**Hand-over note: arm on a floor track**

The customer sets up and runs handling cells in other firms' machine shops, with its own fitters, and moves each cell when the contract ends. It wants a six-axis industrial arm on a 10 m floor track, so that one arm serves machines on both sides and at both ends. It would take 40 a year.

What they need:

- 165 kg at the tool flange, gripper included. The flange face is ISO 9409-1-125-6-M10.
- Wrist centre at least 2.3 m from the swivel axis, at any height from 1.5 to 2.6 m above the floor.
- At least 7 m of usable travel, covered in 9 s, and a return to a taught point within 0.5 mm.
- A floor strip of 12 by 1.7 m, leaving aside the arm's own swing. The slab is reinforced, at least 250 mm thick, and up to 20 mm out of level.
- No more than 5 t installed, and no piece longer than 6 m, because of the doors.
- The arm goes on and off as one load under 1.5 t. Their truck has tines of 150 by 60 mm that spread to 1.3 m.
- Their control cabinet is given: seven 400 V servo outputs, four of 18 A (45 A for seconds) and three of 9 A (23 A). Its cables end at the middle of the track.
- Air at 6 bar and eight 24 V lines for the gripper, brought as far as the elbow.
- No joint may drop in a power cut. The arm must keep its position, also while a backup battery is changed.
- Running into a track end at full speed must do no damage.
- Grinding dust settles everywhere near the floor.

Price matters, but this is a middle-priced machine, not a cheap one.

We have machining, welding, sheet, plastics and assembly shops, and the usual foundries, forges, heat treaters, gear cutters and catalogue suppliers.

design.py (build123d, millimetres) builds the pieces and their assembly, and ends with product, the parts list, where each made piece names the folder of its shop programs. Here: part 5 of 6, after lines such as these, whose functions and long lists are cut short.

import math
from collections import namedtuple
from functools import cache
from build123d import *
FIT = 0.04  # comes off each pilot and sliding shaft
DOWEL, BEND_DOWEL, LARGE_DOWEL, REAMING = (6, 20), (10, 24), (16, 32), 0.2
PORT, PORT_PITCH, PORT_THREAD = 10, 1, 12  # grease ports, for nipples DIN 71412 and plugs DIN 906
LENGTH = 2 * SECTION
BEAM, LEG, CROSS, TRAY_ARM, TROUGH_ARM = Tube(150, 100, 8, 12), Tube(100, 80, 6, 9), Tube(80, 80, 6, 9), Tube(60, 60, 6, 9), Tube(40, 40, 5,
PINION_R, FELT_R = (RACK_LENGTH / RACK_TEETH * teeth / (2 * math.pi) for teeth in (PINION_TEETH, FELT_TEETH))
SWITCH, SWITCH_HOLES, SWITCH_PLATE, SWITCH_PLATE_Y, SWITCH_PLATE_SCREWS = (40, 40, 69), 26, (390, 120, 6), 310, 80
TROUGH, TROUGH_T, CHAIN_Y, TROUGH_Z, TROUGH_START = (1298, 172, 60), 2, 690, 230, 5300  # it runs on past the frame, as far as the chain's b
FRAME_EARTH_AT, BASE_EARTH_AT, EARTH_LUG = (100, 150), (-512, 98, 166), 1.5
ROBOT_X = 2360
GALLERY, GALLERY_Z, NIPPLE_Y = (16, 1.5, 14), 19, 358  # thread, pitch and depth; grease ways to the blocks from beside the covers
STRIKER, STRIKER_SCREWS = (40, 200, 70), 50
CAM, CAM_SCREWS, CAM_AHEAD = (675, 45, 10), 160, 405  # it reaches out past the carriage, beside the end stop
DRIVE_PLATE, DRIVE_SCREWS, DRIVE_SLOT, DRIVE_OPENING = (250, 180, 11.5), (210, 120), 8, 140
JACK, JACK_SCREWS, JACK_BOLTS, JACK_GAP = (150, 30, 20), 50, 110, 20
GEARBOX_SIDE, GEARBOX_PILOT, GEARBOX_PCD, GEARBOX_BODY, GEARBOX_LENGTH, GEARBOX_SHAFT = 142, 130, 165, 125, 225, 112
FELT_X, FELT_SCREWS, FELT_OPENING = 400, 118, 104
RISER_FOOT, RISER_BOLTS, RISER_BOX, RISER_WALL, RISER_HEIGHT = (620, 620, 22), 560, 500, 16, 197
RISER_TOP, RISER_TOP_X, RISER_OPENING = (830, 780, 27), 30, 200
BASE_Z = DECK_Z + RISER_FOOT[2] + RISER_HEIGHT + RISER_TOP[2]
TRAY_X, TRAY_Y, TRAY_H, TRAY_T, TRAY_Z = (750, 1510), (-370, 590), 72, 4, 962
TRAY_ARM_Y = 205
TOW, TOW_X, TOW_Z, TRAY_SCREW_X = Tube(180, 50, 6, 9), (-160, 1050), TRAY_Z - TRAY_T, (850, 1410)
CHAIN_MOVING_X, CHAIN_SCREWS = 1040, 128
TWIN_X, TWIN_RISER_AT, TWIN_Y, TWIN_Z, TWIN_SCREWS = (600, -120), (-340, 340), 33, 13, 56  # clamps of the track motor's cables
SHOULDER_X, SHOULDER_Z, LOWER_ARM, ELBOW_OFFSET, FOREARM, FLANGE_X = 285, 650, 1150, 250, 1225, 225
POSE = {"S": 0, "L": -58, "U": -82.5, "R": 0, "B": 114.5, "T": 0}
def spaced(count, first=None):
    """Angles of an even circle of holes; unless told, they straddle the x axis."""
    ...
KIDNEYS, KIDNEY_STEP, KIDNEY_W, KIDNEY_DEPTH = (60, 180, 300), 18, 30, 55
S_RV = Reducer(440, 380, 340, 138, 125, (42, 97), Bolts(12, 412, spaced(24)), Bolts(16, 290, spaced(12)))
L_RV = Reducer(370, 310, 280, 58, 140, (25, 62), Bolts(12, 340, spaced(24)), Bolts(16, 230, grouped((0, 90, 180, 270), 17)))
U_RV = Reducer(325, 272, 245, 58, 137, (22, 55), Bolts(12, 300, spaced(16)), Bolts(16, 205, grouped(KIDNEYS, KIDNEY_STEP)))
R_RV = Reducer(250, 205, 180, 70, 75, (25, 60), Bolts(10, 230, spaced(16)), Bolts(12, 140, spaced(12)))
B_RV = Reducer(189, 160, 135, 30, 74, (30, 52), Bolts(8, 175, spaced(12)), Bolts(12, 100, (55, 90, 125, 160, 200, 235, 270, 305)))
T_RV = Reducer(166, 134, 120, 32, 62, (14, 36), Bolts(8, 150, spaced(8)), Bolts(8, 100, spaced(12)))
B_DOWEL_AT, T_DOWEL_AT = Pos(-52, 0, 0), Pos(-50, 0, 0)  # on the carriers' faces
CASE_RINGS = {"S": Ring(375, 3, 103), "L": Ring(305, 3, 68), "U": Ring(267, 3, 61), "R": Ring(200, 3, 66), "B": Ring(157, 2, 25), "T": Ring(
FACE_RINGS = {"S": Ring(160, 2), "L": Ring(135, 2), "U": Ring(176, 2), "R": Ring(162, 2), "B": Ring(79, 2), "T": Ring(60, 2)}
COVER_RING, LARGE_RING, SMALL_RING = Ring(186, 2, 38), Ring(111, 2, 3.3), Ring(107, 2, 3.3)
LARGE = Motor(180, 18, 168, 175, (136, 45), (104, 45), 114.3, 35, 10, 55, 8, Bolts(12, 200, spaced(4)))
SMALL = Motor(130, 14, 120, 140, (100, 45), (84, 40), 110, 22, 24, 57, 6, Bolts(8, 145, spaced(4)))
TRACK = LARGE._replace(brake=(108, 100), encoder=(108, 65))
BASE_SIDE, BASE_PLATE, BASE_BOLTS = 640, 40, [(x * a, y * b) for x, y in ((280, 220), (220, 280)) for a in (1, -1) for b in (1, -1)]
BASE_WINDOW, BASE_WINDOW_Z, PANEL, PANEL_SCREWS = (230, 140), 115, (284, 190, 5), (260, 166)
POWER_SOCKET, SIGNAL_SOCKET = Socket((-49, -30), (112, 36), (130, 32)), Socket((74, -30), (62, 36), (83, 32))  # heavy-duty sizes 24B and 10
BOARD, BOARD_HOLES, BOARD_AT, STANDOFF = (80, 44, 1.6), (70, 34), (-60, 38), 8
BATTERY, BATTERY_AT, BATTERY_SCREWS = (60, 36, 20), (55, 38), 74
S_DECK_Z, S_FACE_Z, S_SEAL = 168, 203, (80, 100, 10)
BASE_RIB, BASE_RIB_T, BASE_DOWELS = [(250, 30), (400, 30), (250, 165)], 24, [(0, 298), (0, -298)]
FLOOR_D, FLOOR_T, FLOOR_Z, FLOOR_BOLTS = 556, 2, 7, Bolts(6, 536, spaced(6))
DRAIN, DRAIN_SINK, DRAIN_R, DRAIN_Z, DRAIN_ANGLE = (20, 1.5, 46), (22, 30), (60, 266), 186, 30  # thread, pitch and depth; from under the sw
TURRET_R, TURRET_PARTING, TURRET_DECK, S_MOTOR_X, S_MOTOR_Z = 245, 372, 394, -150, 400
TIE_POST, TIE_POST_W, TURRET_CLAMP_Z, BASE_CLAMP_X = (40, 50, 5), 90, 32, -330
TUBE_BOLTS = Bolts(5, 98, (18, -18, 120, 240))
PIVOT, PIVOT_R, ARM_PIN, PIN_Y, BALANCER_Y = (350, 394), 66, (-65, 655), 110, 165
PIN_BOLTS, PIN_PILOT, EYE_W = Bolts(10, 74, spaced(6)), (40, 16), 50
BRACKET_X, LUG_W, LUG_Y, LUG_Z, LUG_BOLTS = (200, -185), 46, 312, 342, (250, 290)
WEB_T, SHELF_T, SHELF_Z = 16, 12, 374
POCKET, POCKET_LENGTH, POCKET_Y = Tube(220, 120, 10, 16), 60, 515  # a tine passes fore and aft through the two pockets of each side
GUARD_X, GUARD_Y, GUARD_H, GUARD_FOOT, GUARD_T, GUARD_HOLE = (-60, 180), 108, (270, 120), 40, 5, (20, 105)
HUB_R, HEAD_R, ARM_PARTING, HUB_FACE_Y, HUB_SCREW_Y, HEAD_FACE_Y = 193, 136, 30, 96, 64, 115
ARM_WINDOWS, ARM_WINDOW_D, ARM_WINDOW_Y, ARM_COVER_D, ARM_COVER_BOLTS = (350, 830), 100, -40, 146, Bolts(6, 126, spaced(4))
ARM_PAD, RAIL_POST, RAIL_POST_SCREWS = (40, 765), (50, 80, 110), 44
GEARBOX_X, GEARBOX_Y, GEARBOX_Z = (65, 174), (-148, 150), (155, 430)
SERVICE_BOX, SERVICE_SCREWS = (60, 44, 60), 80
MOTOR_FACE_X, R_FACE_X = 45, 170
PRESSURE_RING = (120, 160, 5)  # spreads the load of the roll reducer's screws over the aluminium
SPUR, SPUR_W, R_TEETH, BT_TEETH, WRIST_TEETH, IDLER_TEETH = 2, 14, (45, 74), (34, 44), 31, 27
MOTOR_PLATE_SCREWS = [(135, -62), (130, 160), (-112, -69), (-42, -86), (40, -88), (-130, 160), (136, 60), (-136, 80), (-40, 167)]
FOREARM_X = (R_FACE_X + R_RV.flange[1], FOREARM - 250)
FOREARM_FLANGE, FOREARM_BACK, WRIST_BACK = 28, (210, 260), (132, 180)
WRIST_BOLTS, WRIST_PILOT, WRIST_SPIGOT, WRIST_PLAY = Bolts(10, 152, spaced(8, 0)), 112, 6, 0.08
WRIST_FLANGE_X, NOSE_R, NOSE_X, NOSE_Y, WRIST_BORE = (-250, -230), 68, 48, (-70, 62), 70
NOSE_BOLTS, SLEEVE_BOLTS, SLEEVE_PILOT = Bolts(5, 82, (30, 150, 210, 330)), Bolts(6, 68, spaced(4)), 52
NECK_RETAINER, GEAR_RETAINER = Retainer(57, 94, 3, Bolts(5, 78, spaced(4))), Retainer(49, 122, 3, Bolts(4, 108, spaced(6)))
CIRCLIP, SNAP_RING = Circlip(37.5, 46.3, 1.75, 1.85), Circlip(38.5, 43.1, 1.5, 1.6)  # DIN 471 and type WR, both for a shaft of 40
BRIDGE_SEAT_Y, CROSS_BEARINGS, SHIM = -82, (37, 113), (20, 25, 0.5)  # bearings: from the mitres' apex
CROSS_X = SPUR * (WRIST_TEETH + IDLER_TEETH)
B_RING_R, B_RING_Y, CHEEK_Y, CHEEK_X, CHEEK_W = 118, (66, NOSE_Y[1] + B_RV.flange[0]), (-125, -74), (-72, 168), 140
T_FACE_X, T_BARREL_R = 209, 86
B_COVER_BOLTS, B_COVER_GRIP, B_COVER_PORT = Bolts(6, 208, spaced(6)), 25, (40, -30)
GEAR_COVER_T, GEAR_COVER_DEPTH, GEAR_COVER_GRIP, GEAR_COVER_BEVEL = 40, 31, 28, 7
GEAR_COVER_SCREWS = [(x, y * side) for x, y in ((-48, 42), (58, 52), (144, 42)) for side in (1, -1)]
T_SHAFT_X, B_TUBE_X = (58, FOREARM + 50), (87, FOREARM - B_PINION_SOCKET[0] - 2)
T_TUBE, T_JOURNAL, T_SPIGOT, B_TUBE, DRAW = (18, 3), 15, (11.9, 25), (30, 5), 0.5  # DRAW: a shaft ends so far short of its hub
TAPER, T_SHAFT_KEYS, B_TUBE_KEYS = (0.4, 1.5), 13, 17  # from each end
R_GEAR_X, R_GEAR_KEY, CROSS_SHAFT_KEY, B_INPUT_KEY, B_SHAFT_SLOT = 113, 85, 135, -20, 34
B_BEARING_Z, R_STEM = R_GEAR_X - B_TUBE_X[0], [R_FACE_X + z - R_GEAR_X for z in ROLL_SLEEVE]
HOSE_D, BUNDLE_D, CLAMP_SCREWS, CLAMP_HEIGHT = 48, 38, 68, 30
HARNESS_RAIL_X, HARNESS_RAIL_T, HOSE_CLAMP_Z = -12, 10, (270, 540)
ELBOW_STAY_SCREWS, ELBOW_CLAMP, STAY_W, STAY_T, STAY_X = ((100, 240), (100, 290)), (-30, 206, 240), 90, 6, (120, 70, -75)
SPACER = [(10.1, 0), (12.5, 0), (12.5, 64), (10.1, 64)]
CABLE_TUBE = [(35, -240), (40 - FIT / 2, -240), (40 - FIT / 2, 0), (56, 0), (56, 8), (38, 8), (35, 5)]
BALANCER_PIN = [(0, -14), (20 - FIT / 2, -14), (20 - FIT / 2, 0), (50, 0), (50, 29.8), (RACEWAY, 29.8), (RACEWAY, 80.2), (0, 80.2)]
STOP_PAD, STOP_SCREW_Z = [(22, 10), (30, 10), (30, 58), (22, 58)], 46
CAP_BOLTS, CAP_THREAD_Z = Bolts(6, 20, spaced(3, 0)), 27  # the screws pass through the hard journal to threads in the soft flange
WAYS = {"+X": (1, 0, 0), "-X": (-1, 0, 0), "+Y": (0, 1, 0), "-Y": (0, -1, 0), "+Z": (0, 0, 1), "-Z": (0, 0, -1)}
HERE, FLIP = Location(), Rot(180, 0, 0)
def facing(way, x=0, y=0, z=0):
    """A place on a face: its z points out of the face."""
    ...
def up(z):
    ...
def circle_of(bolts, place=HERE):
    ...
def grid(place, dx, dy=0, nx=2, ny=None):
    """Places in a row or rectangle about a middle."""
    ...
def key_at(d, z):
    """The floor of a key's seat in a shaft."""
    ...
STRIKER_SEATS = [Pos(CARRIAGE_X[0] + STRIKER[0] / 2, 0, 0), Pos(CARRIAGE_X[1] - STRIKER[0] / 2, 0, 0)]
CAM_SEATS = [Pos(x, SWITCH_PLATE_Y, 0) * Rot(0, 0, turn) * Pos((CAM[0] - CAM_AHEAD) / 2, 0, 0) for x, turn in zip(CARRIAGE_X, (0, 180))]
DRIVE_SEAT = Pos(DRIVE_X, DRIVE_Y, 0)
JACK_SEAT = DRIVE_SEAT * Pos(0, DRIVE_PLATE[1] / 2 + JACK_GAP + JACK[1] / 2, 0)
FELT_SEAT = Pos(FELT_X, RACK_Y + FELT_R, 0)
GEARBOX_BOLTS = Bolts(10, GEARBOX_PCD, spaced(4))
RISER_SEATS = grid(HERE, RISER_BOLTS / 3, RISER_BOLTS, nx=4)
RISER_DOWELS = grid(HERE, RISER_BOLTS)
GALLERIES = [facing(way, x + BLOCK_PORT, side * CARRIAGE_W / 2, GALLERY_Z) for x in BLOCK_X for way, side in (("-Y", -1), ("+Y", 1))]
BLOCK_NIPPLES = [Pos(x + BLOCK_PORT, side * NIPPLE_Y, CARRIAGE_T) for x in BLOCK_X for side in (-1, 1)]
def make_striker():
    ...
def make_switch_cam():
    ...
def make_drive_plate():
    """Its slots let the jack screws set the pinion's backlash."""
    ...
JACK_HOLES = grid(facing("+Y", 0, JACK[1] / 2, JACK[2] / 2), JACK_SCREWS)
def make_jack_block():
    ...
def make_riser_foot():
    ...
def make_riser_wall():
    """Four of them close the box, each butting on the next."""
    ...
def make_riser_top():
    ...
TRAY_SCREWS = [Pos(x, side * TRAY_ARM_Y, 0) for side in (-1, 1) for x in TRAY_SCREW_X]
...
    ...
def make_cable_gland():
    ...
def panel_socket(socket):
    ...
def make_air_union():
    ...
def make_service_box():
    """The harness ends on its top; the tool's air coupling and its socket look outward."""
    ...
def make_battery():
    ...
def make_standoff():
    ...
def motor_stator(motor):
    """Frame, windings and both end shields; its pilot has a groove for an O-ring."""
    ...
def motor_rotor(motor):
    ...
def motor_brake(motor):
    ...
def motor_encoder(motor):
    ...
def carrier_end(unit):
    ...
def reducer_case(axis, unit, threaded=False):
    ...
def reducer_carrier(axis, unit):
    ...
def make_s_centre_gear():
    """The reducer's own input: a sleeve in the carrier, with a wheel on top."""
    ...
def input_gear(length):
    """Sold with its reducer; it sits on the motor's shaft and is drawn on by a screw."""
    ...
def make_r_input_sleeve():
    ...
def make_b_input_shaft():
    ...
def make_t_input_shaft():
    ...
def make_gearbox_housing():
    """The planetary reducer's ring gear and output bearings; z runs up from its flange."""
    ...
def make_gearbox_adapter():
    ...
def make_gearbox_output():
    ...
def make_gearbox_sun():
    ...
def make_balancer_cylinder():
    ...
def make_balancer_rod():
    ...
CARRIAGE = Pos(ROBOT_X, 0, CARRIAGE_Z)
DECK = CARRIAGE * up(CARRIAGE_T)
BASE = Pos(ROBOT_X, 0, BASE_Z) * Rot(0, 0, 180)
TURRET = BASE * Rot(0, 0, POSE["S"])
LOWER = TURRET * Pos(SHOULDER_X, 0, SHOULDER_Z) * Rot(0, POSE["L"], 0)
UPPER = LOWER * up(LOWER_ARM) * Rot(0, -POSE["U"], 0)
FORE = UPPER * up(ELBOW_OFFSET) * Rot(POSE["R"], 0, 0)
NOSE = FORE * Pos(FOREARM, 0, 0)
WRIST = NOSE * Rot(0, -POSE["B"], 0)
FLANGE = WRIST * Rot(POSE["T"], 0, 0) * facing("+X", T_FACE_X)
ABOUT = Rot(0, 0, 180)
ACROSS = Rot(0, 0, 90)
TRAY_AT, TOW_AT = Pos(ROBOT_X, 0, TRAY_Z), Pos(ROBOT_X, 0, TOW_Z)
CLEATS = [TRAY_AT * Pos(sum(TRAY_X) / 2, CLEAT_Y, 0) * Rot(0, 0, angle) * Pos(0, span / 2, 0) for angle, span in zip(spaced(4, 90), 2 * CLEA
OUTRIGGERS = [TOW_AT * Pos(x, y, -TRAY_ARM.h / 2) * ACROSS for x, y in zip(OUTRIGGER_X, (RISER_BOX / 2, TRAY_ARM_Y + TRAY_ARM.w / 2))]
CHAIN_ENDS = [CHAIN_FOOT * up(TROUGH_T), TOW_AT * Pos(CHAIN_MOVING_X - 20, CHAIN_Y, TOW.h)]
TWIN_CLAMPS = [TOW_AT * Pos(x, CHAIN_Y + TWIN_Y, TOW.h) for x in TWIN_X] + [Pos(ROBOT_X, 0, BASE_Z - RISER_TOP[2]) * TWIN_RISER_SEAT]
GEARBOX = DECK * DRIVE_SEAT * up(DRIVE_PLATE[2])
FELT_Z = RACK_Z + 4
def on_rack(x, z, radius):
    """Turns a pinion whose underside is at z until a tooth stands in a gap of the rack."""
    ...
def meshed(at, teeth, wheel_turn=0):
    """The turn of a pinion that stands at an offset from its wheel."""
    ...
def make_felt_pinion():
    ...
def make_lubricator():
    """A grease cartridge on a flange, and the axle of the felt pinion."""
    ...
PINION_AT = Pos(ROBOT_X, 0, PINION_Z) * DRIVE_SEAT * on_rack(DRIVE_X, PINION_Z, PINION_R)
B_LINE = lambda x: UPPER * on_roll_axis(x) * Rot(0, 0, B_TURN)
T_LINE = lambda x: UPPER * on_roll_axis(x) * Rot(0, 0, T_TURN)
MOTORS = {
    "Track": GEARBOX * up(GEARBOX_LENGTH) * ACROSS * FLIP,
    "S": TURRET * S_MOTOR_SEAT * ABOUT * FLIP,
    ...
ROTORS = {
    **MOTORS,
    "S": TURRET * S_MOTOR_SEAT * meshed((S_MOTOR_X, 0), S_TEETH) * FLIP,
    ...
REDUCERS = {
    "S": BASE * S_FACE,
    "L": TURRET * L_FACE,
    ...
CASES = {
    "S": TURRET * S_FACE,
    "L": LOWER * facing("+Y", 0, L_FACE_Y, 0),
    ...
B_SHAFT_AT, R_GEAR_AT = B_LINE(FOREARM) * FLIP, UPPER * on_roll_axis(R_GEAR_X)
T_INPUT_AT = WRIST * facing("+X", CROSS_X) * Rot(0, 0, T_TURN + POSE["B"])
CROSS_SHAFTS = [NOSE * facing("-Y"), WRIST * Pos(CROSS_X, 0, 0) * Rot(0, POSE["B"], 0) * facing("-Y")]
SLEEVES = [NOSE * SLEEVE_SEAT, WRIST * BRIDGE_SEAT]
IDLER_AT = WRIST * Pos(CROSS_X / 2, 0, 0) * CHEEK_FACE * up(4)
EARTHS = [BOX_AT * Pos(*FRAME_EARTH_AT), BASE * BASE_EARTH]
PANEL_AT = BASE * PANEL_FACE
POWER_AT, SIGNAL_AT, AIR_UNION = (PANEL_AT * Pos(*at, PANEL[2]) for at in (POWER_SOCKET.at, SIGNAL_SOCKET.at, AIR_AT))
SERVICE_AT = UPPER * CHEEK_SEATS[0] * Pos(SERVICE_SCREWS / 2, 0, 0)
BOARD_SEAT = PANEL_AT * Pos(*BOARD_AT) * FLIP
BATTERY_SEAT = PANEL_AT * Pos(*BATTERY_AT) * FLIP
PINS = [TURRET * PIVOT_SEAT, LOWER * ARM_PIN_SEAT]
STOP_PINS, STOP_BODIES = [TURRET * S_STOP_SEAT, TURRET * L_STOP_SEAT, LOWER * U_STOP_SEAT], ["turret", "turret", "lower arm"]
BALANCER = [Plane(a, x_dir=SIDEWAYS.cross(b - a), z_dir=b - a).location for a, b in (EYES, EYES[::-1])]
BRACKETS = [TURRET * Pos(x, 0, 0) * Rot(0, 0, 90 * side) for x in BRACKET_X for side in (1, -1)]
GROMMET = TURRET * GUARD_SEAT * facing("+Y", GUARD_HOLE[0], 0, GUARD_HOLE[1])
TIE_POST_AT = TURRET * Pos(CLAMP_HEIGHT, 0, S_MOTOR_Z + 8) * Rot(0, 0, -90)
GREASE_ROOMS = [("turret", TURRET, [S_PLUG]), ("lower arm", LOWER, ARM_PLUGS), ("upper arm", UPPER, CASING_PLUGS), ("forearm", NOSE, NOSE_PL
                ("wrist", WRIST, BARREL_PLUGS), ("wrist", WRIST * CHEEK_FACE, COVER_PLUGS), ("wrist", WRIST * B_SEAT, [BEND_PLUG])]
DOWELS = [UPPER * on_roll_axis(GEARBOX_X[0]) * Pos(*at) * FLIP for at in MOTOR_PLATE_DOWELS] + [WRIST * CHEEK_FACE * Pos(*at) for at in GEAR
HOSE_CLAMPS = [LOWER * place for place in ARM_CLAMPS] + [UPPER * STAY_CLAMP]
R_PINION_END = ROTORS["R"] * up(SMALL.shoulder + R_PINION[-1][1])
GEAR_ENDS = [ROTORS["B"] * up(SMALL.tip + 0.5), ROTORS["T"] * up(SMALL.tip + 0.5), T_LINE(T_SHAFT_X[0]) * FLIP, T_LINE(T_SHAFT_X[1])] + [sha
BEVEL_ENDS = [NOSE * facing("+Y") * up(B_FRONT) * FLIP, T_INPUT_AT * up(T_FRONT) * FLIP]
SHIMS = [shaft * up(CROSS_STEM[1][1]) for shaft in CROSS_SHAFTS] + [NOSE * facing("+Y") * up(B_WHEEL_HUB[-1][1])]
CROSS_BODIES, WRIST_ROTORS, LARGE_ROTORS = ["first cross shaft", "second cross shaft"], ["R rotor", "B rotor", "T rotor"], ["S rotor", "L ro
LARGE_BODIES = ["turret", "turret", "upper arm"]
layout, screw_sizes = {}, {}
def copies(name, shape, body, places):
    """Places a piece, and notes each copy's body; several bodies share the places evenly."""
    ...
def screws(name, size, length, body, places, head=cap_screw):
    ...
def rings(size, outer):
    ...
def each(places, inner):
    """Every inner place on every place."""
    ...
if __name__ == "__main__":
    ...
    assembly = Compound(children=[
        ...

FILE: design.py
        *copies("Block nipple", make_grease_nipple(), "carriage", each([CARRIAGE], BLOCK_NIPPLES)),  # Block nipple
        *copies("Gallery plug", screw_plug(GALLERY[0], 10), "carriage", each([CARRIAGE], GALLERIES)),  # Gallery plug
        *copies("Riser dowel", dowel(*LARGE_DOWEL), "carriage", each(each([DECK], RISER_DOWELS) + [BASE * Pos(*at) for at in BASE_DOWELS], up(-LARGE_DOWEL[1] / 2))),  # Riser dowel
        *copies("Striker", make_striker(), "carriage", each([CARRIAGE * up(-STRIKER[2])], STRIKER_SEATS)),  # Striker
        *screws("Striker screw", 16, 40, "carriage", each(each([DECK], STRIKER_SEATS), grid(up(-17), 0, STRIKER_SCREWS, ny=4))),  # Striker screw
        *copies("Switch cam", make_switch_cam(), "carriage", each([CARRIAGE * up(-CAM[2])], CAM_SEATS)),  # Switch cam
        *screws("Cam screw", 8, 35, "carriage", each(each([DECK], CAM_SEATS), grid(up(-9), CAM_SCREWS))),  # Cam screw
        *copies("Drive plate", make_drive_plate(), "carriage", DECK * DRIVE_SEAT),  # Drive plate
        *copies("Drive plate screw", flange_bolt(30), "carriage", grid(GEARBOX, *DRIVE_SCREWS)),  # Drive plate screw
        *copies("Jack block", make_jack_block(), "carriage", DECK * JACK_SEAT),  # Jack block
        *screws("Jack block screw", 12, 40, "carriage", grid(DECK * JACK_SEAT * up(JACK[2]), JACK_BOLTS)),  # Jack block screw
        *screws("Jack screw", 10, 60, "carriage", each(each([DECK * JACK_SEAT], JACK_HOLES), up(60 - JACK[1] - JACK_GAP)), head=hex_bolt),  # Jack screw
        *copies("Jack nut", hex_nut(10), "carriage", each([DECK * JACK_SEAT], JACK_HOLES)),  # Jack nut
        *copies("Gearbox housing", make_gearbox_housing(), "carriage", GEARBOX),  # Gearbox housing
        *copies("Gearbox adapter", make_gearbox_adapter(), "carriage", GEARBOX),  # Gearbox adapter
        *copies("Gearbox output", make_gearbox_output(), "pinion", PINION_AT * up(GEARBOX_SHAFT + 1)),  # Gearbox output
        *copies("Gearbox sun", make_gearbox_sun(), "track rotor", GEARBOX * ACROSS),  # Gearbox sun
        *screws("Gearbox screw", 10, 25, "carriage", circle_of(GEARBOX_BOLTS, GEARBOX * up(14))),  # Gearbox screw
        *copies("Pinion", make_pinion(), "pinion", PINION_AT),  # Pinion
        *copies("Pinion washer", make_pinion_washer(), "pinion", PINION_AT * FLIP),  # Pinion washer
        *screws("Pinion bolt", 16, 35, "pinion", PINION_AT * FLIP * up(5), head=hex_bolt),  # Pinion bolt
        *copies("Track motor stator", motor_stator(TRACK), "carriage", MOTORS["Track"]),  # Track motor stator
        *copies("Track motor rotor", motor_rotor(TRACK), "track rotor", ROTORS["Track"]),  # Track motor rotor
        *copies("Track motor brake", motor_brake(TRACK), "carriage", MOTORS["Track"]),  # Track motor brake
        *copies("Track motor encoder", motor_encoder(TRACK), "carriage", MOTORS["Track"]),  # Track motor encoder
        *screws("Track motor screw", 12, 35, "carriage", circle_of(LARGE.bolts, MOTORS["Track"] * FLIP * up(LARGE.flange))),  # Track motor screw
        *copies("Lubricator", make_lubricator(), "carriage", DECK * FELT_SEAT),  # Lubricator
        *copies("Felt pinion", make_felt_pinion(), "felt pinion", Pos(ROBOT_X, 0, FELT_Z) * FELT_SEAT * on_rack(FELT_X, FELT_Z, FELT_R)),  # Felt pinion
        *screws("Lubricator screw", 6, 16, "carriage", grid(DECK * FELT_SEAT * up(6), FELT_SCREWS)),  # Lubricator screw
        *copies("Riser foot", make_riser_foot(), "carriage", DECK),  # Riser foot
        *copies("Riser wall", make_riser_wall(), "carriage", [DECK * Rot(0, 0, angle) * facing("-Y", RISER_WALL / 2, RISER_WALL - RISER_BOX / 2, RISER_FOOT[2] + RISER_HEIGHT / 2) for angle in spaced(4, 0)]),  # Riser wall
        *copies("Riser top", make_riser_top(), "carriage", Pos(ROBOT_X, 0, BASE_Z - RISER_TOP[2])),  # Riser top
        *copies("Tray arm", make_tray_arm(), "carriage", grid(TRAY_AT * Pos(RISER_BOX / 2, 0, -TRAY_T - TRAY_ARM.h / 2), 0, 2 * TRAY_ARM_Y)),  # Tray arm
        *screws("Riser bolt", 16, 50, "carriage", each([DECK * up(RISER_FOOT[2])], RISER_SEATS), head=hex_bolt),  # Riser bolt
        *copies("Cable tray", make_cable_tray(), "carriage", TRAY_AT),  # Cable tray
        *copies("Tray cleat", make_tray_cleat(), "carriage", CLEATS),  # Tray cleat
        *screws("Tray screw", 6, 12, "carriage", each([TRAY_AT], TRAY_SCREWS)),  # Tray screw
        *copies("Outrigger", make_outrigger(), "carriage", OUTRIGGERS),  # Outrigger
        *copies("Tow arm", make_tow_arm(), "carriage", TOW_AT * Pos(TOW_X[0], CHAIN_Y, TOW.h / 2)),  # Tow arm
        *screws("Chain head screw", 6, 12, "carriage", grid(CHAIN_ENDS[1] * up(5), 0, CHAIN_SCREWS)),  # Chain head screw

        *copies("Twin clamp", make_twin_clamp(), "carriage", TWIN_CLAMPS),  # Twin clamp
        *screws("Twin clamp screw", 6, 35, "carriage", each(TWIN_CLAMPS, grid(up(2 * TWIN_Z), 0, TWIN_SCREWS))),  # Twin clamp screw
        *copies("Base", make_base(), "carriage", BASE),  # Base
        *screws("Base bolt", 20, 65, "carriage", [BASE * Pos(x, y, BASE_PLATE) for x, y in BASE_BOLTS]),  # Base bolt
        *copies("Base floor", make_base_floor(), "carriage", BASE * FLOOR_SEAT),  # Base floor
        *screws("Floor screw", 6, 10, "carriage", circle_of(FLOOR_BOLTS, BASE * FLOOR_SEAT * up(FLOOR_T)), head=button_screw),  # Floor screw
        *copies("Drain plug", screw_plug(DRAIN[0], 10), "carriage", BASE * DRAIN_PORT * up(-DRAIN_SINK[1] - 1)),  # Drain plug
        *copies("Connector panel", make_connector_panel(), "carriage", PANEL_AT),  # Connector panel
        *screws("Panel screw", 6, 16, "carriage", grid(PANEL_AT * up(PANEL[2]), PANEL_SCREWS[0] / 2, PANEL_SCREWS[1], nx=3)),  # Panel screw
        *copies("Power socket", panel_socket(POWER_SOCKET), "carriage", POWER_AT),  # Power socket
        *copies("Signal socket", panel_socket(SIGNAL_SOCKET), "carriage", SIGNAL_AT),  # Signal socket
        *copies("Air union", make_air_union(), "carriage", AIR_UNION),  # Air union
        *screws("Socket screw", 4, 8, "carriage", each([PANEL_AT * up(4)], SOCKET_SCREWS)),  # Socket screw
        *copies("Standoff", make_standoff(), "carriage", grid(BOARD_SEAT, *BOARD_HOLES)),  # Standoff
        *copies("Battery board", make_battery_board(), "carriage", BOARD_SEAT * up(STANDOFF)),  # Battery board
        *screws("Board screw", 3, 6, "carriage", grid(BOARD_SEAT * up(STANDOFF + BOARD[2]), *BOARD_HOLES)),  # Board screw
        *copies("Battery", make_battery(), "carriage", BATTERY_SEAT),  # Battery
        *screws("Battery screw", 4, 8, "carriage", grid(BATTERY_SEAT * up(4), BATTERY_SCREWS)),  # Battery screw
        *copies("Zero switch", make_proximity_switch(), "carriage", BASE * ZERO_SWITCH * ABOUT),  # Zero switch
        *screws("Zero switch screw", 5, 40, "carriage", grid(BASE * ZERO_SWITCH * up(34), 0, SWITCH_HOLES)),  # Zero switch screw
        *copies("Cable gland", make_cable_gland(), "carriage", BASE * GLAND),  # Cable gland
        *screws("Earth screw", 6, 10, ["frame", "carriage"], each(EARTHS, up(EARTH_LUG))),  # Earth screw
        *copies("Base clamp", ring_clamp(BUNDLE_D, 6), "carriage", BASE * BASE_CLAMP),  # Base clamp
        *screws("Base clamp screw", 6, 16, "carriage", each([BASE], each(BASE_CLAMP_SCREWS, up(-7)))),  # Base clamp screw
        *copies("Lip seal", make_lip_seal(), "carriage", REDUCERS["S"] * up(-S_SEAL[2])),  # Lip seal
        *copies("S carrier ring", o_ring(FACE_RINGS["S"]), "carriage", REDUCERS["S"] * in_groove(FACE_RINGS["S"])),  # S carrier ring
        *copies("S case ring", o_ring(CASE_RINGS["S"]), "turret", CASES["S"] * in_groove(CASE_RINGS["S"])),  # S case ring
        *copies("S reducer carrier", reducer_carrier("S", S_RV), "carriage", REDUCERS["S"]),  # S reducer carrier
        *copies("S reducer case", reducer_case("S", S_RV), "turret", CASES["S"]),  # S reducer case
        *copies("S centre gear", make_s_centre_gear(), "S input", CASES["S"]),  # S centre gear
        *screws("S carrier screw", 16, 60, "carriage", circle_of(S_RV.hub_bolts, BASE * facing("-Z", z=S_DECK_Z))),  # S carrier screw
        *screws("S case screw", 12, 75, "turret", circle_of(S_RV.case_bolts, CASES["S"] * up(S_RV.flange[0]) * FLIP)),  # S case screw
        *copies("Turret", make_turret(), "turret", TURRET),  # Turret
        *copies("Cable tube", make_cable_tube(), "turret", TURRET * up(S_MOTOR_Z)),  # Cable tube
        *copies("Tube grommet", make_tube_grommet(), "turret", TURRET * up(S_MOTOR_Z + CABLE_TUBE[0][1])),  # Tube grommet
        *copies("Tie post", make_tie_post(), "turret", TIE_POST_AT),  # Tie post
        *copies("Turret clamp", ring_clamp(BUNDLE_D), "turret", TIE_POST_AT * POST_CLAMP),  # Turret clamp
        *screws("Turret clamp screw", 6, 12, "turret", grid(TIE_POST_AT * POST_CLAMP * up(6), CLAMP_SCREWS)),  # Turret clamp screw
        *screws("Cable tube screw", 5, 20, "turret", [place * up(TIE_POST[2] * (k < 2)) for k, place in enumerate(circle_of(TUBE_BOLTS, TURRET * up(S_MOTOR_Z + 8)))]),  # Cable tube screw
        *copies("Large motor stator", motor_stator(LARGE), LARGE_BODIES, [MOTORS[axis] for axis in "SLU"]),  # Large motor stator
        *copies("Large motor rotor", motor_rotor(LARGE), LARGE_ROTORS, [ROTORS[axis] for axis in "SLU"]),  # Large motor rotor
        *copies("Large motor brake", motor_brake(LARGE), LARGE_BODIES, [MOTORS[axis] for axis in "SLU"]),  # Large motor brake
        *copies("Large motor encoder", motor_encoder(LARGE), LARGE_BODIES, [MOTORS[axis] for axis in "SLU"]),  # Large motor encoder
        *copies("Large motor seal", o_ring(LARGE_RING), LARGE_BODIES, [MOTORS[axis] * in_groove(LARGE_RING) for axis in "SLU"]),  # Large motor seal
        *screws("Large motor screw", 12, 35, LARGE_BODIES, each([MOTORS[axis] for axis in "SLU"], circle_of(LARGE.bolts, FLIP * up(LARGE.flange)))),  # Large motor screw
        *copies("S pinion", make_s_pinion(), "S rotor", ROTORS["S"] * up(LARGE.shoulder)),  # S pinion
        *copies("S washer", make_s_washer(), "S rotor", ROTORS["S"] * up(LARGE.tip + 1)),  # S washer
        *screws("S pinion screw", 8, 20, "S rotor", ROTORS["S"] * up(LARGE.tip + 4)),  # S pinion screw
        *copies("Swivel stop pin", make_swivel_stop_pin(), "turret", STOP_PINS[0]),  # Swivel stop pin
        *screws("Swivel stop screw", 8, 110, "turret", STOP_PINS[0] * up(STOP_SCREW_Z)),  # Swivel stop screw
        *copies("Stop pin", make_stop_pin(), STOP_BODIES[1:], STOP_PINS[1:]),  # Stop pin
        *copies("Stop pad", make_stop_pad(), STOP_BODIES, STOP_PINS),  # Stop pad
        *screws("Stop pin screw", 8, 90, STOP_BODIES[1:], each(STOP_PINS[1:], up(STOP_SCREW_Z))),  # Stop pin screw
        *copies("Stop lever", make_stop_lever(), "stop lever", BASE * LEVER_SEAT),  # Stop lever
        *copies("Lever screw", make_lever_screw(), "carriage", BASE * LEVER_SEAT * up(-LEVER_SINK)),  # Lever screw
        *copies("Harness guard", make_harness_guard(), "turret", TURRET * GUARD_SEAT),  # Harness guard
        *screws("Guard screw", 6, 16, "turret", each([TURRET * GUARD_SEAT * up(GUARD_T)], GUARD_SCREWS)),  # Guard screw
        *copies("Conduit grommet", make_conduit_grommet(), "turret", GROMMET),  # Conduit grommet
        *copies("Bracket web", make_bracket_web(), "turret", each(BRACKETS, facing("-Y", 0, WEB_T / 2, 0))),  # Bracket web
        *copies("Bracket shelf", make_bracket_shelf(), "turret", each(BRACKETS, up(SHELF_Z))),  # Bracket shelf
        *copies("Fork pocket", make_fork_pocket(), "turret", each(BRACKETS, Pos(POCKET_Y, -POCKET_LENGTH / 2, SHELF_Z + SHELF_T + POCKET.h / 2) * ACROSS)),  # Fork pocket
        *copies("Lifting eye", make_lifting_eye(), "turret", each(BRACKETS, facing("-Y", POCKET_Y, WEB_T / 2, SHELF_Z + SHELF_T + POCKET.h))),  # Lifting eye
        *screws("Bracket bolt", 16, 40, "turret", each(each([TURRET], LUG_SEATS), grid(up(WEB_T), LUG_BOLTS[1] - LUG_BOLTS[0]))),  # Bracket bolt
        *copies("L carrier ring", o_ring(FACE_RINGS["L"]), "turret", REDUCERS["L"] * in_groove(FACE_RINGS["L"])),  # L carrier ring
        *copies("L case ring", o_ring(CASE_RINGS["L"]), "lower arm", CASES["L"] * in_groove(CASE_RINGS["L"])),  # L case ring
        *copies("L reducer carrier", reducer_carrier("L", L_RV), "turret", REDUCERS["L"]),  # L reducer carrier
        *copies("L reducer case", reducer_case("L", L_RV, threaded=True), "lower arm", CASES["L"]),  # L reducer case
        *copies("L input gear", input_gear(180), "L rotor", ROTORS["L"]),  # L input gear
        *screws("L carrier screw", 16, 60, "turret", circle_of(L_RV.hub_bolts, TURRET * L_MOTOR_SEAT * up(-17))),  # L carrier screw
        *screws("L case screw", 12, 130, "lower arm", circle_of(L_RV.case_bolts, LOWER * facing("+Y", 0, HUB_SCREW_Y, 0))),  # L case screw
        *copies("Lower arm", make_lower_arm(), "lower arm", LOWER),  # Lower arm
        *copies("Arm cover", make_arm_cover(), "lower arm", each([LOWER], ARM_COVER_SEATS)),  # Arm cover
        *screws("Arm cover screw", 6, 12, "lower arm", each(each([LOWER], ARM_COVER_SEATS), circle_of(ARM_COVER_BOLTS, up(3)))),  # Arm cover screw
        *copies("Balancer pin", make_balancer_pin(), ["turret", "lower arm"], PINS),  # Balancer pin
        *screws("Balancer pin screw", 10, 35, ["turret", "lower arm"], each(PINS, circle_of(PIN_BOLTS, up(19)))),  # Balancer pin screw
        *copies("Balancer cap", make_balancer_cap(), ["turret", "lower arm"], each(PINS, up(BALANCER_PIN[-1][1]))),  # Balancer cap
        *screws("Balancer cap screw", 6, 70, ["turret", "lower arm"], each(PINS, circle_of(CAP_BOLTS, up(BALANCER_PIN[-1][1] + 7)))),  # Balancer cap screw
        *copies("Balancer cylinder", make_balancer_cylinder(), "balancer", BALANCER[0]),  # Balancer cylinder
        *copies("Balancer rod", make_balancer_rod(), "balancer rod", BALANCER[1]),  # Balancer rod
        *copies("Rail post", make_rail_post(), "lower arm", LOWER * ARM_PAD_SEAT),  # Rail post
        *copies("Harness rail", make_harness_rail(), "lower arm", LOWER * facing("+Y", 0, PIN_Y + RAIL_POST[2], 0)),  # Harness rail
        *screws("Harness rail screw", 8, 130, "lower arm", grid(LOWER * ARM_PAD_SEAT * up(RAIL_POST[2] + HARNESS_RAIL_T), 0, RAIL_POST_SCREWS)),  # Harness rail screw
        *copies("Hose clamp", ring_clamp(HOSE_D), 2 * ["lower arm"] + ["upper arm"], HOSE_CLAMPS),  # Hose clamp
        *screws("Hose clamp screw", 6, 16, "lower arm", each(HOSE_CLAMPS[:2], grid(up(6), CLAMP_SCREWS))),  # Hose clamp screw
        *screws("Stay clamp screw", 6, 12, "upper arm", grid(HOSE_CLAMPS[2] * up(6), CLAMP_SCREWS)),  # Stay clamp screw
        *copies("U carrier ring", o_ring(FACE_RINGS["U"]), "lower arm", REDUCERS["U"] * in_groove(FACE_RINGS["U"])),  # U carrier ring
        *copies("U case ring", o_ring(CASE_RINGS["U"]), "upper arm", CASES["U"] * in_groove(CASE_RINGS["U"])),  # U case ring
        *copies("U reducer carrier", reducer_carrier("U", U_RV), "lower arm", REDUCERS["U"]),  # U reducer carrier
        *copies("U reducer case", reducer_case("U", U_RV), "upper arm", CASES["U"]),  # U reducer case
        *copies("U input gear", input_gear(110), "U rotor", ROTORS["U"]),  # U input gear
        *screws("Input gear screw", 8, 30, LARGE_ROTORS[1:], [ROTORS[axis] * up(LARGE.tip + 14) for axis in "LU"]),  # Input gear screw
        *screws("U carrier screw", 16, 120, "lower arm", circle_of(U_RV.hub_bolts, LOWER * HEAD_FACE * up(-KIDNEY_DEPTH))),  # U carrier screw
        *screws("U case screw", 12, 55, "upper arm", circle_of(U_RV.case_bolts, CASES["U"] * up(U_RV.flange[0]) * FLIP)),  # U case screw
        *copies("Elbow casing", make_elbow_casing(), "upper arm", UPPER),  # Elbow casing
        *copies("Elbow stay", make_elbow_stay(), "upper arm", UPPER),  # Elbow stay
        *screws("Elbow stay screw", 8, 20, "upper arm", each(each([UPPER], STAY_SEATS), up(STAY_T))),  # Elbow stay screw
        *copies("Service box", make_service_box(), "upper arm", SERVICE_AT),  # Service box
        *screws("Service box screw", 8, 20, "upper arm", grid(SERVICE_AT * up(4), SERVICE_SCREWS)),  # Service box screw
        *copies("Grease nipple", make_grease_nipple(), ["turret", "lower arm", "upper arm"], [TURRET * S_NIPPLE, LOWER * L_NIPPLE, UPPER * R_NIPPLE]),  # Grease nipple
        *copies("Breather", make_breather(), "upper arm", UPPER * BREATHER),  # Breather
        *copies("Grease plug", screw_plug(PORT, 8), [body for body, frame, ports in GREASE_ROOMS for port in ports], [frame * port for body, frame, ports in GREASE_ROOMS for port in ports]),  # Grease plug
        *copies("Dowel", dowel(*DOWEL), 2 * ["upper arm"] + 2 * ["wrist"] + ["flange"], each(DOWELS, up(-DOWEL[1] / 2))),  # Dowel
        *copies("Motor plate", make_motor_plate(), "upper arm", UPPER * on_roll_axis(MOTOR_FACE_X)),  # Motor plate
        *screws("Motor plate screw", 8, 30, "upper arm", [UPPER * on_roll_axis(MOTOR_FACE_X + 9) * Pos(*at) * FLIP for at in MOTOR_PLATE_SCREWS]),  # Motor plate screw
        *copies("Wrist motor stator", motor_stator(SMALL), "upper arm", [MOTORS[axis] for axis in "RBT"]),  # Wrist motor stator
        *copies("Wrist motor rotor", motor_rotor(SMALL), WRIST_ROTORS, [ROTORS[axis] for axis in "RBT"]),  # Wrist motor rotor
        *copies("Wrist motor brake", motor_brake(SMALL), "upper arm", [MOTORS[axis] for axis in "RBT"]),  # Wrist motor brake
        *copies("Wrist motor encoder", motor_encoder(SMALL), "upper arm", [MOTORS[axis] for axis in "RBT"]),  # Wrist motor encoder
        *copies("Wrist motor seal", o_ring(SMALL_RING), "upper arm", [MOTORS[axis] * in_groove(SMALL_RING) for axis in "RBT"]),  # Wrist motor seal
        *screws("Wrist motor screw", 8, 25, "upper arm", each([MOTORS[axis] for axis in "RBT"], circle_of(SMALL.bolts, FLIP * up(SMALL.flange)))),  # Wrist motor screw
        *copies("R pinion", make_r_pinion(), "R rotor", ROTORS["R"] * up(SMALL.shoulder)),  # R pinion
        *copies("Wrist pinion", make_wrist_pinion(), WRIST_ROTORS[1:], [ROTORS["B"] * up(SMALL.tip + 0.5) * FLIP, ROTORS["T"] * up(SMALL.shoulder)]),  # Wrist pinion
        *screws("R pinion screw", 6, 12, "R rotor", R_PINION_END * up(2)),  # R pinion screw
        *copies("Gear washer", make_gear_washer(), WRIST_ROTORS + 2 * ["T shaft"] + CROSS_BODIES, [R_PINION_END] + GEAR_ENDS),  # Gear washer
        *screws("Gear screw", 6, 12, WRIST_ROTORS[1:] + 2 * ["T shaft"] + CROSS_BODIES, each(GEAR_ENDS, up(2))),  # Gear screw
        *copies("R gear", make_r_gear(), "R input", R_GEAR_AT),  # R gear
        *copies("R gear nut", make_roll_nut(), "R input", R_GEAR_AT * up(R_STEM[1])),  # R gear nut
        *copies("Gear retainer", make_gear_retainer(), "R input", R_GEAR_AT * FLIP),  # Gear retainer
        *screws("Gear retainer screw", 4, 12, "R input", circle_of(GEAR_RETAINER.bolts, R_GEAR_AT * FLIP * up(GEAR_RETAINER.thick))),  # Gear retainer screw
        *copies("Snap ring", circlip(SNAP_RING), "B shaft", B_LINE(B_TUBE_X[0] + SNAP_RING_Z)),  # Snap ring
        *copies("B gear", make_b_gear(), "B shaft", B_LINE(B_TUBE_X[0])),  # B gear
        *copies("B gear set screw", make_set_screw(), "B shaft", B_LINE(B_TUBE_X[0]) * DOG_HOLE * up(-FIT / 2)),  # B gear set screw
        *copies("T gear", make_t_gear(), "T shaft", T_LINE(GEARBOX_X[0] - 7)),  # T gear
        *copies("Steady bush", make_steady_bush(), "B shaft", B_SHAFT_AT),  # Steady bush
        *copies("B drive tube", make_b_drive_tube(), "B shaft", B_LINE(B_TUBE_X[0])),  # B drive tube
        *copies("T drive shaft", make_t_drive_shaft(), "T shaft", T_LINE(T_SHAFT_X[0] + T_HUBS[0])),  # T drive shaft
        *copies("Rear shaft end", make_rear_shaft_end(), "T shaft", T_LINE(T_SHAFT_X[0])),  # Rear shaft end
        *copies("Front shaft end", make_front_shaft_end(), "T shaft", T_LINE(T_SHAFT_X[1]) * FLIP),  # Front shaft end
        *copies("Key", parallel_key(T_JOURNAL), "T shaft", [T_LINE(x) * key_at(T_JOURNAL, side * T_SHAFT_KEYS) for x, side in zip(T_SHAFT_X, (1, -1))]),  # Key
        *copies("Tube key", parallel_key(B_TUBE[0]), "B shaft", [B_LINE(x) * key_at(B_TUBE[0], side * B_TUBE_KEYS) for x, side in zip(B_TUBE_X, (1, -1))]),  # Tube key
        *copies("R gear key", parallel_key(50), "R input", R_GEAR_AT * key_at(50, R_GEAR_KEY)),  # R gear key
        *copies("Wrist gear key", parallel_key(20), CROSS_BODIES + ["B input"], each(CROSS_SHAFTS, key_at(20, CROSS_SHAFT_KEY)) + [REDUCERS["B"] * key_at(20, B_INPUT_KEY)]),  # Wrist gear key
        *copies("Shim", make_shim(), CROSS_BODIES + ["B input"], SHIMS),  # Shim
        *copies("R carrier ring", o_ring(FACE_RINGS["R"]), "upper arm", REDUCERS["R"] * in_groove(FACE_RINGS["R"])),  # R carrier ring
        *copies("R case ring", o_ring(CASE_RINGS["R"]), "forearm", CASES["R"] * in_groove(CASE_RINGS["R"])),  # R case ring
        *copies("R reducer carrier", reducer_carrier("R", R_RV), "upper arm", REDUCERS["R"]),  # R reducer carrier
        *copies("R reducer case", reducer_case("R", R_RV, threaded=True), "forearm", CASES["R"]),  # R reducer case
        *copies("R input sleeve", make_r_input_sleeve(), "R input", REDUCERS["R"]),  # R input sleeve
        *copies("Pressure ring", make_pressure_ring(), "upper arm", UPPER * RING_SEAT),  # Pressure ring
        *screws("R carrier screw", 12, 45, "upper arm", circle_of(R_RV.hub_bolts, UPPER * RING_SEAT * up(PRESSURE_RING[2]))),  # R carrier screw
        *screws("R case screw", 10, 50, "forearm", circle_of(R_RV.case_bolts, FORE * facing("+X", FOREARM_X[0] + FOREARM_FLANGE))),  # R case screw
        *copies("Forearm", make_forearm(), "forearm", FORE),  # Forearm
        *copies("Wrist base", make_wrist_base(), "forearm", NOSE),  # Wrist base
        *screws("Wrist screw", 10, 40, "forearm", circle_of(WRIST_BOLTS, NOSE * facing("+X", WRIST_FLANGE_X[1]))),  # Wrist screw
        *copies("B bevel shaft", make_b_bevel_shaft(), "B shaft", B_SHAFT_AT),  # B bevel shaft
        *copies("Circlip", circlip(CIRCLIP), "B shaft", B_SHAFT_AT * up(CIRCLIP_Z)),  # Circlip
        *copies("Neck retainer", make_neck_retainer(), "forearm", NOSE * NECK_BEARINGS[0]),  # Neck retainer
        *screws("Neck retainer screw", 5, 12, "forearm", circle_of(NECK_RETAINER.bolts, NOSE * NECK_BEARINGS[0] * up(NECK_RETAINER.thick))),  # Neck retainer screw
        *copies("B bevel wheel", make_b_bevel_wheel(), "B input", NOSE * facing("+Y")),  # B bevel wheel
        *copies("T bevel", make_t_bevel(), ["T shaft", "T input"], [T_LINE(FOREARM), T_INPUT_AT]),  # T bevel
        *copies("Bevel washer", make_bevel_washer(), ["B input", "T input"], BEVEL_ENDS),  # Bevel washer
        *screws("Bevel screw", 6, 12, ["B input", "T input"], each(BEVEL_ENDS, up(2))),  # Bevel screw
        *copies("Nose sleeve", make_nose_sleeve(), "forearm", NOSE * NOSE_FACE),  # Nose sleeve
        *copies("Nose cap", make_nose_cap(), "forearm", NOSE * NOSE_FACE),  # Nose cap
        *screws("Nose cap screw", 5, 16, "forearm", circle_of(NOSE_BOLTS, NOSE * NOSE_FACE * up(7))),  # Nose cap screw
        *copies("Shaft sleeve", make_shaft_sleeve(), "forearm", SLEEVES[0]),  # Shaft sleeve
        *copies("Short sleeve", make_short_sleeve(), "wrist", SLEEVES[1]),  # Short sleeve
        *screws("Sleeve screw", 6, 60, "forearm", circle_of(SLEEVE_BOLTS, NOSE * CHEEK_FACE * up(-7))),  # Sleeve screw
        *screws("Short sleeve screw", 6, 50, "wrist", circle_of(SLEEVE_BOLTS, WRIST * CHEEK_FACE * Pos(CROSS_X, 0, -7))),  # Short sleeve screw
        *copies("Cross shaft", make_cross_shaft(), CROSS_BODIES, CROSS_SHAFTS),  # Cross shaft
        *copies("Bearing spacer", make_bearing_spacer(), CROSS_BODIES, each(CROSS_SHAFTS, up(CROSS_BEARINGS[1] - SPACER[-1][1]))),  # Bearing spacer
        *copies("Wrist gear", make_wrist_gear(), CROSS_BODIES, each(CROSS_SHAFTS, up(-CHEEK_Y[0]))),  # Wrist gear
        *copies("Idler gear", make_idler_gear(), "idler", IDLER_AT * meshed((1, 0), (IDLER_TEETH, WRIST_TEETH), -POSE["B"])),  # Idler gear
        *copies("Idler pin", make_idler_pin(), "wrist", IDLER_AT),  # Idler pin
        *screws("Idler screw", 6, 16, "wrist", IDLER_AT * up(GEAR_COVER_T - 4)),  # Idler screw

        *copies("B carrier ring", o_ring(FACE_RINGS["B"]), "forearm", REDUCERS["B"] * in_groove(FACE_RINGS["B"])),  # B carrier ring
        *copies("B case ring", o_ring(CASE_RINGS["B"]), "wrist", CASES["B"] * in_groove(CASE_RINGS["B"])),  # B case ring
        *copies("B reducer carrier", reducer_carrier("B", B_RV), "forearm", REDUCERS["B"]),  # B reducer carrier
        *copies("B reducer case", reducer_case("B", B_RV), "wrist", CASES["B"]),  # B reducer case
        *copies("B input shaft", make_b_input_shaft(), "B input", REDUCERS["B"]),  # B input shaft
        *copies("Bend dowel", dowel(*BEND_DOWEL), "forearm", REDUCERS["B"] * B_DOWEL_AT * up(-BEND_DOWEL[1] / 2)),  # Bend dowel
        *screws("B carrier screw", 12, 65, "forearm", circle_of(B_RV.hub_bolts, REDUCERS["B"] * up(carrier_end(B_RV) - 12))),  # B carrier screw
        *screws("B case screw", 8, 35, "wrist", circle_of(B_RV.case_bolts, CASES["B"] * up(B_RV.flange[1]))),  # B case screw
        *copies("Wrist housing", make_wrist_housing(), "wrist", WRIST),  # Wrist housing
        *copies("Bend cover ring", o_ring(COVER_RING), "wrist", CASES["B"] * in_groove(COVER_RING)),  # Bend cover ring
        *copies("Bend cover", make_bend_cover(), "wrist", WRIST * B_SEAT),  # Bend cover
        *screws("Bend cover screw", 6, 35, "wrist", circle_of(B_COVER_BOLTS, WRIST * B_SEAT * up(B_COVER_GRIP))),  # Bend cover screw
        *copies("Gear cover", make_gear_cover(), "wrist", WRIST * CHEEK_FACE),  # Gear cover
        *screws("Gear cover screw", 6, 40, "wrist", [WRIST * CHEEK_FACE * Pos(x, y, GEAR_COVER_GRIP) for x, y in GEAR_COVER_SCREWS]),  # Gear cover screw
        *copies("T carrier ring", o_ring(FACE_RINGS["T"]), "flange", REDUCERS["T"] * in_groove(FACE_RINGS["T"])),  # T carrier ring
        *copies("T case ring", o_ring(CASE_RINGS["T"]), "wrist", CASES["T"] * in_groove(CASE_RINGS["T"])),  # T case ring
        *copies("T reducer carrier", reducer_carrier("T", T_RV), "flange", REDUCERS["T"]),  # T reducer carrier
        *copies("T reducer case", reducer_case("T", T_RV), "wrist", CASES["T"]),  # T reducer case
        *copies("T input shaft", make_t_input_shaft(), "T input", T_INPUT_AT * up(T_FACE_X - CROSS_X) * FLIP),  # T input shaft
        *screws("T case screw", 8, 35, "wrist", circle_of(T_RV.case_bolts, CASES["T"] * up(T_RV.flange[0]) * FLIP)),  # T case screw
        *copies("Tool flange", make_tool_flange(), "flange", FLANGE),  # Tool flange
        *screws("Flange screw", 8, 20, "flange", circle_of(T_RV.hub_bolts, FLANGE * up(7))),  # Flange screw
        *rings("6004", outer=False),  # Bearing 6004 inner ring
        *rings("6004", outer=True),  # Bearing 6004 outer ring
        *rings("6202", outer=False),  # Bearing 6202 inner ring
        *rings("6202", outer=True),  # Bearing 6202 outer ring
        *rings("6805", outer=False),  # Bearing 6805 inner ring
        *rings("6805", outer=True),  # Bearing 6805 outer ring
        *rings("6808", outer=False),  # Bearing 6808 inner ring
        *rings("6808", outer=True),  # Bearing 6808 outer ring
        *rings("6817", outer=False),  # Bearing 6817 inner ring
        *rings("6817", outer=True),  # Bearing 6817 outer ring
        *rings("6908", outer=False),  # Bearing 6908 inner ring
        *rings("6908", outer=True),  # Bearing 6908 outer ring
        *rings("6909", outer=False),  # Bearing 6909 inner ring
        *rings("6909", outer=True),  # Bearing 6909 outer ring
    ])

    # ============================================================ the product
    def named(*pieces, share=(0, 1)):
        """The copies of some pieces, or the k-th of n equal shares of them; a name with a number stands for itself."""
        k, n = share
        return [copy for piece in pieces for copy in ([f"{piece}-{i + 1}" for i in range(len(layout[piece])) if i * n // len(layout[piece]) == k] if piece in layout else [piece])]

    def copy_of(name):
        piece, _, number = name.rpartition("-")
        return layout[piece][int(number) - 1]

    def point(place):
        return [round(v, 3) for v in place.position]

    def way(place, axis="+Z"):
        return [round(v, 6) + 0 for v in (place * Pos(WAYS[axis])).position - place.position]

    @cache
    def extent(name):
        box, place = copy_of(name).shape.bounding_box(optimal=False), copy_of(name).place
        return [sorted(pair) for pair in zip((place * Pos(box.min)).position, (place * Pos(box.max)).position)]

    def welds(piece, *others):
        """MAG welds wherever copies of a piece meet copies of the others."""
        meet = lambda a, b: all(p[0] < q[1] + 0.01 and q[0] < p[1] + 0.01 for p, q in zip(extent(a), extent(b))) and (sum(extent(a)[0]) < LENGTH) == (sum(extent(b)[0]) < LENGTH)
        return [[a, b, "weld"] for a in named(piece) for b in named(*others) if meet(a, b) and (piece != b.rpartition("-")[0] or a < b)]

    def put(*pieces, frame=None, axis="+Z", travel=None, share=(0, 1)):
        """Steps that fit copies from the side of an axis of their own, or of a given frame."""
        batches = {}
        for name in named(*pieces, share=share):
            batches.setdefault(tuple(way(frame or copy_of(name).place, axis)), []).append(name)
        reach = screw_sizes[pieces[0]][2] + 2 if pieces[0] in screw_sizes else 60
        return [{"put": names, "from": list(side), "travel": travel or reach} for side, names in batches.items()]

    def from_beside(piece, frame, reach=150):
        """Screws that something overhangs: each is brought in from the side, toward the z axis of a frame."""
        steps = []
        for name in named(piece):
            place, axis = copy_of(name).place, Vector(way(frame))
            out = place.position - frame.position
            moves = Vector(way(place)) * (screw_sizes[piece][2] + 2), (out - axis * out.dot(axis)).normalized() * reach
            steps.append({"put": [name], "path": [[round(v, 4) for v in move] for move in moves]})
        return steps

    def in_turn(*pieces, **how):
        return [step for piece in pieces for step in put(piece, **how)]

    def aside(name, steps, frame=HERE, axis="+Z", travel=100, **how):
        """A group that is built on the bench, and the step that fits it."""
        return [{"group": name, "steps": steps}, {"put": ["@" + name], **(how or {"from": way(frame, axis), "travel": travel})}]

    def bearing(size, number, frame=None, axis="+Z", travel=60):
        return put(f"Bearing {size} inner ring-{number}", f"Bearing {size} outer ring-{number}", frame=frame, axis=axis, travel=travel)

    def motor_steps(kind, axis, k, *gear):
        third = dict(share=(k, 3))
        bench = put(*(f"{kind} motor {part}" for part in ("stator", "rotor", "brake", "encoder")), **third) + put(f"{kind} motor seal", **third) + in_turn(*gear, frame=MOTORS[axis], travel=150)
        round_gear = {"path": [list(Vector(way(UPPER, side)) * far) for side, far in (("-X", 6.2), ("-Y", 6), ("-X", 100))]} if axis == "B" else {}
        return aside(f"{axis} motor", bench, MOTORS[axis], "-Z", 200, **round_gear) + put(f"{kind} motor screw", **third)

    def sealed(axis, *inputs):
        """A reducer on the bench, with its O-rings."""
        return (put(f"{axis} reducer carrier", f"{axis} reducer case", *inputs) + put(f"{axis} carrier ring", axis="-Z")
                + put(f"{axis} case ring", axis="-Z" if axis == "B" else "+Z", travel=80))

    def plugs(*numbers):
        return put(*(f"Grease plug-{k}" for k in numbers), travel=12)

    def stop_pin(k):
        return in_turn(named("Swivel stop pin", "Stop pin")[k], named("Swivel stop screw", "Stop pin screw")[k], f"Stop pad-{k + 1}", travel=112)

    def frame_steps(k):
        half, above = dict(share=(k, 2)), dict(share=(k, 2), frame=HERE, travel=120)
        return (in_turn("Stringer", "Lower cross tube", **above) + put("Foot plate", axis="-Z", **half)
                + in_turn("Post", "Top beam", "Upper cross tube", "End cross tube", "Crush tube", "Rail seat", "Left rail seat", "Rack seat", **above)
                + in_turn("Beam cap", "Stringer cap", "Splice plate", "Anchor pad", **half)
                + put(*(named("Trough arm")[1:] if k else ["Trough arm-1", "Box plate"]), frame=HERE, axis="+Y") + put("Foot nut", **half) + put("Levelling foot", axis="-Z", travel=80, **half))

    def cross_shaft_steps(k, housing, screw):
        front = dict(frame=CROSS_SHAFTS[k], axis="-Z", travel=115)
        bench = (put(housing) + bearing("6004", 2 * k + 1, **front) + in_turn(f"Shim-{k + 1}", f"Cross shaft-{k + 1}", **front)
                 + put(f"Bearing spacer-{k + 1}", travel=115) + bearing("6004", 2 * k + 2))
        return (aside(f"cross shaft {k + 1}", bench, CROSS_SHAFTS[k], travel=120) + put(screw) + (bearing("6817", 1) if k == 0 else [])
                + in_turn(f"Wrist gear key-{k + 1}", f"Wrist gear-{k + 1}", f"Gear washer-{k + 6}", f"Gear screw-{k + 5}", travel=25))

    nose_steps = (
        put("Wrist base") + aside("bend pinion", in_turn("B bevel shaft", "Steady bush") + bearing("6909", 1, travel=270), NOSE, "+X", 360)
        + bearing("6908", 1) + in_turn("Circlip", "Neck retainer", "Neck retainer screw")
        + aside("flange shaft", in_turn("T drive shaft", "Rear shaft end", "Front shaft end", axis="-Z") + in_turn("Key-2", "T bevel-1", "Nose sleeve")
                + bearing("6805", 2) + bearing("6805", 3) + in_turn("Gear washer-5", "Gear screw-4"), NOSE, "+X", 1250)
        + in_turn("Nose cap", "Nose cap screw") + plugs(6, 7))
    wrist_steps = (
        aside("wrist base", nose_steps, NOSE, "+X", 950) + from_beside("Wrist screw", REDUCERS["R"], 80) + put("Wrist housing", axis="+X", travel=200)
        + cross_shaft_steps(0, "Shaft sleeve", "Sleeve screw") + cross_shaft_steps(1, "Short sleeve", "Short sleeve screw") + put("Dowel-3", "Dowel-4")
        + aside("gear cover", put("Idler gear") + bearing("6202", 1, axis="-Z") + in_turn("Idler pin", "Gear cover", "Idler screw"), IDLER_AT) + in_turn("Gear cover screw", "Bend dowel")
        + aside("bend reducer", sealed("B", "B input shaft") + put("Bend cover ring") + put("Shim-3", axis="-Z") + put("Wrist gear key-3", travel=25) + put("B bevel wheel", axis="-Z")
                + in_turn("Bevel washer-1", "Bevel screw-1"), REDUCERS["B"])
        + in_turn("B carrier screw", "B case screw", "Bend cover", "Bend cover screw")
        + aside("flange reducer", sealed("T", "T input shaft") + put("Dowel-5") + put("T bevel-2", axis="-Z") + in_turn("Bevel washer-2", "Bevel screw-2"), FLANGE)
        + in_turn("T case screw", "Tool flange", "Flange screw") + plugs(8, 9, 10, 11, 12))
    arm_steps = (
        in_turn("Base", "Lip seal", "Drain plug", "Stop lever", "Lever screw", "Zero switch", "Zero switch screw", "Cable gland")
        + [{"put": named("Base clamp"), "path": [[0, 0, 50], [400, 0, 0]]}] + in_turn("Base clamp screw", "Earth screw-2")
        + aside("turret", put("Turret") + aside("swivel reducer", sealed("S", "S centre gear"), axis="-Z", travel=80) + put("S case screw") + plugs(1) + stop_pin(0))
        + put("S carrier screw") + put("Cable tube", travel=260) + put("Tube grommet", axis="-Z") + in_turn("Tie post", "Cable tube screw", "Turret clamp", "Turret clamp screw")
        + motor_steps("Large", "S", 0, "S pinion", "S washer", "S pinion screw")
        + aside("shoulder reducer", sealed("L"), REDUCERS["L"], travel=250) + put("L carrier screw") + stop_pin(1) + put("Lower arm", axis="+Y", travel=200) + plugs(2, 3) + stop_pin(2)
        + in_turn("L case screw", "Arm cover", "Arm cover screw") + motor_steps("Large", "L", 1, "L input gear", "Input gear screw-1")
        + aside("elbow", put("Elbow casing") + aside("elbow reducer", sealed("U"), REDUCERS["U"], "-Z", 330) + put("U case screw") + plugs(4, 5), UPPER, "-Y", 220)
        + put("U carrier screw") + motor_steps("Large", "U", 2, "U input gear", "Input gear screw-2")
        + aside("roll reducer", sealed("R", "R input sleeve"), REDUCERS["R"]) + put("Pressure ring", travel=90) + put("R carrier screw")
        + aside("roll gear", in_turn("R gear", "R gear key"), UPPER, "-X", 210) + put("R gear nut") + put("Forearm", axis="+X") + put("R case screw")
        + wrist_steps
        + aside("bend tube", in_turn("B drive tube", "Tube key") + aside("bend gear", put("B gear") + put("Gear retainer", axis="-Z") + bearing("6808", 1) + put("Snap ring"), UPPER, "-X")
                + put("B gear set screw"), UPPER, "-X", 930)
        + put("Gear retainer screw") + put("Key-1", travel=25) + put("T gear", axis="-Z") + bearing("6805", 1, axis="-Z") + in_turn("Gear washer-4", "Gear screw-3")
        + put("Dowel-1", "Dowel-2") + put("Motor plate", axis="-Z", travel=25) + put("Motor plate screw")
        + motor_steps("Wrist", "R", 0, "R pinion", "Gear washer-1", "R pinion screw") + motor_steps("Wrist", "B", 1, "Wrist pinion-1", "Gear washer-2", "Gear screw-1")
        + motor_steps("Wrist", "T", 2, "Wrist pinion-2", "Gear washer-3", "Gear screw-2")
        + in_turn("Harness guard", "Guard screw", travel=20) + in_turn("Balancer pin", "Balancer pin screw") + put("Balancer cylinder", "Balancer rod", frame=TURRET, axis="+Y")
        + in_turn("Balancer cap", "Balancer cap screw", "Rail post", "Harness rail", "Harness rail screw", "Elbow stay", "Elbow stay screw", "Service box", "Service box screw")
        + in_turn("Grease nipple", "Breather", "Conduit grommet", "Hose clamp", "Hose clamp screw", "Stay clamp screw")
        + aside("panel", in_turn("Connector panel", "Power socket", "Signal socket", "Socket screw", "Air union", "Standoff", "Battery board", "Board screw", "Battery", "Battery screw"), PANEL_AT)
        + in_turn("Panel screw", "Base floor", "Floor screw")
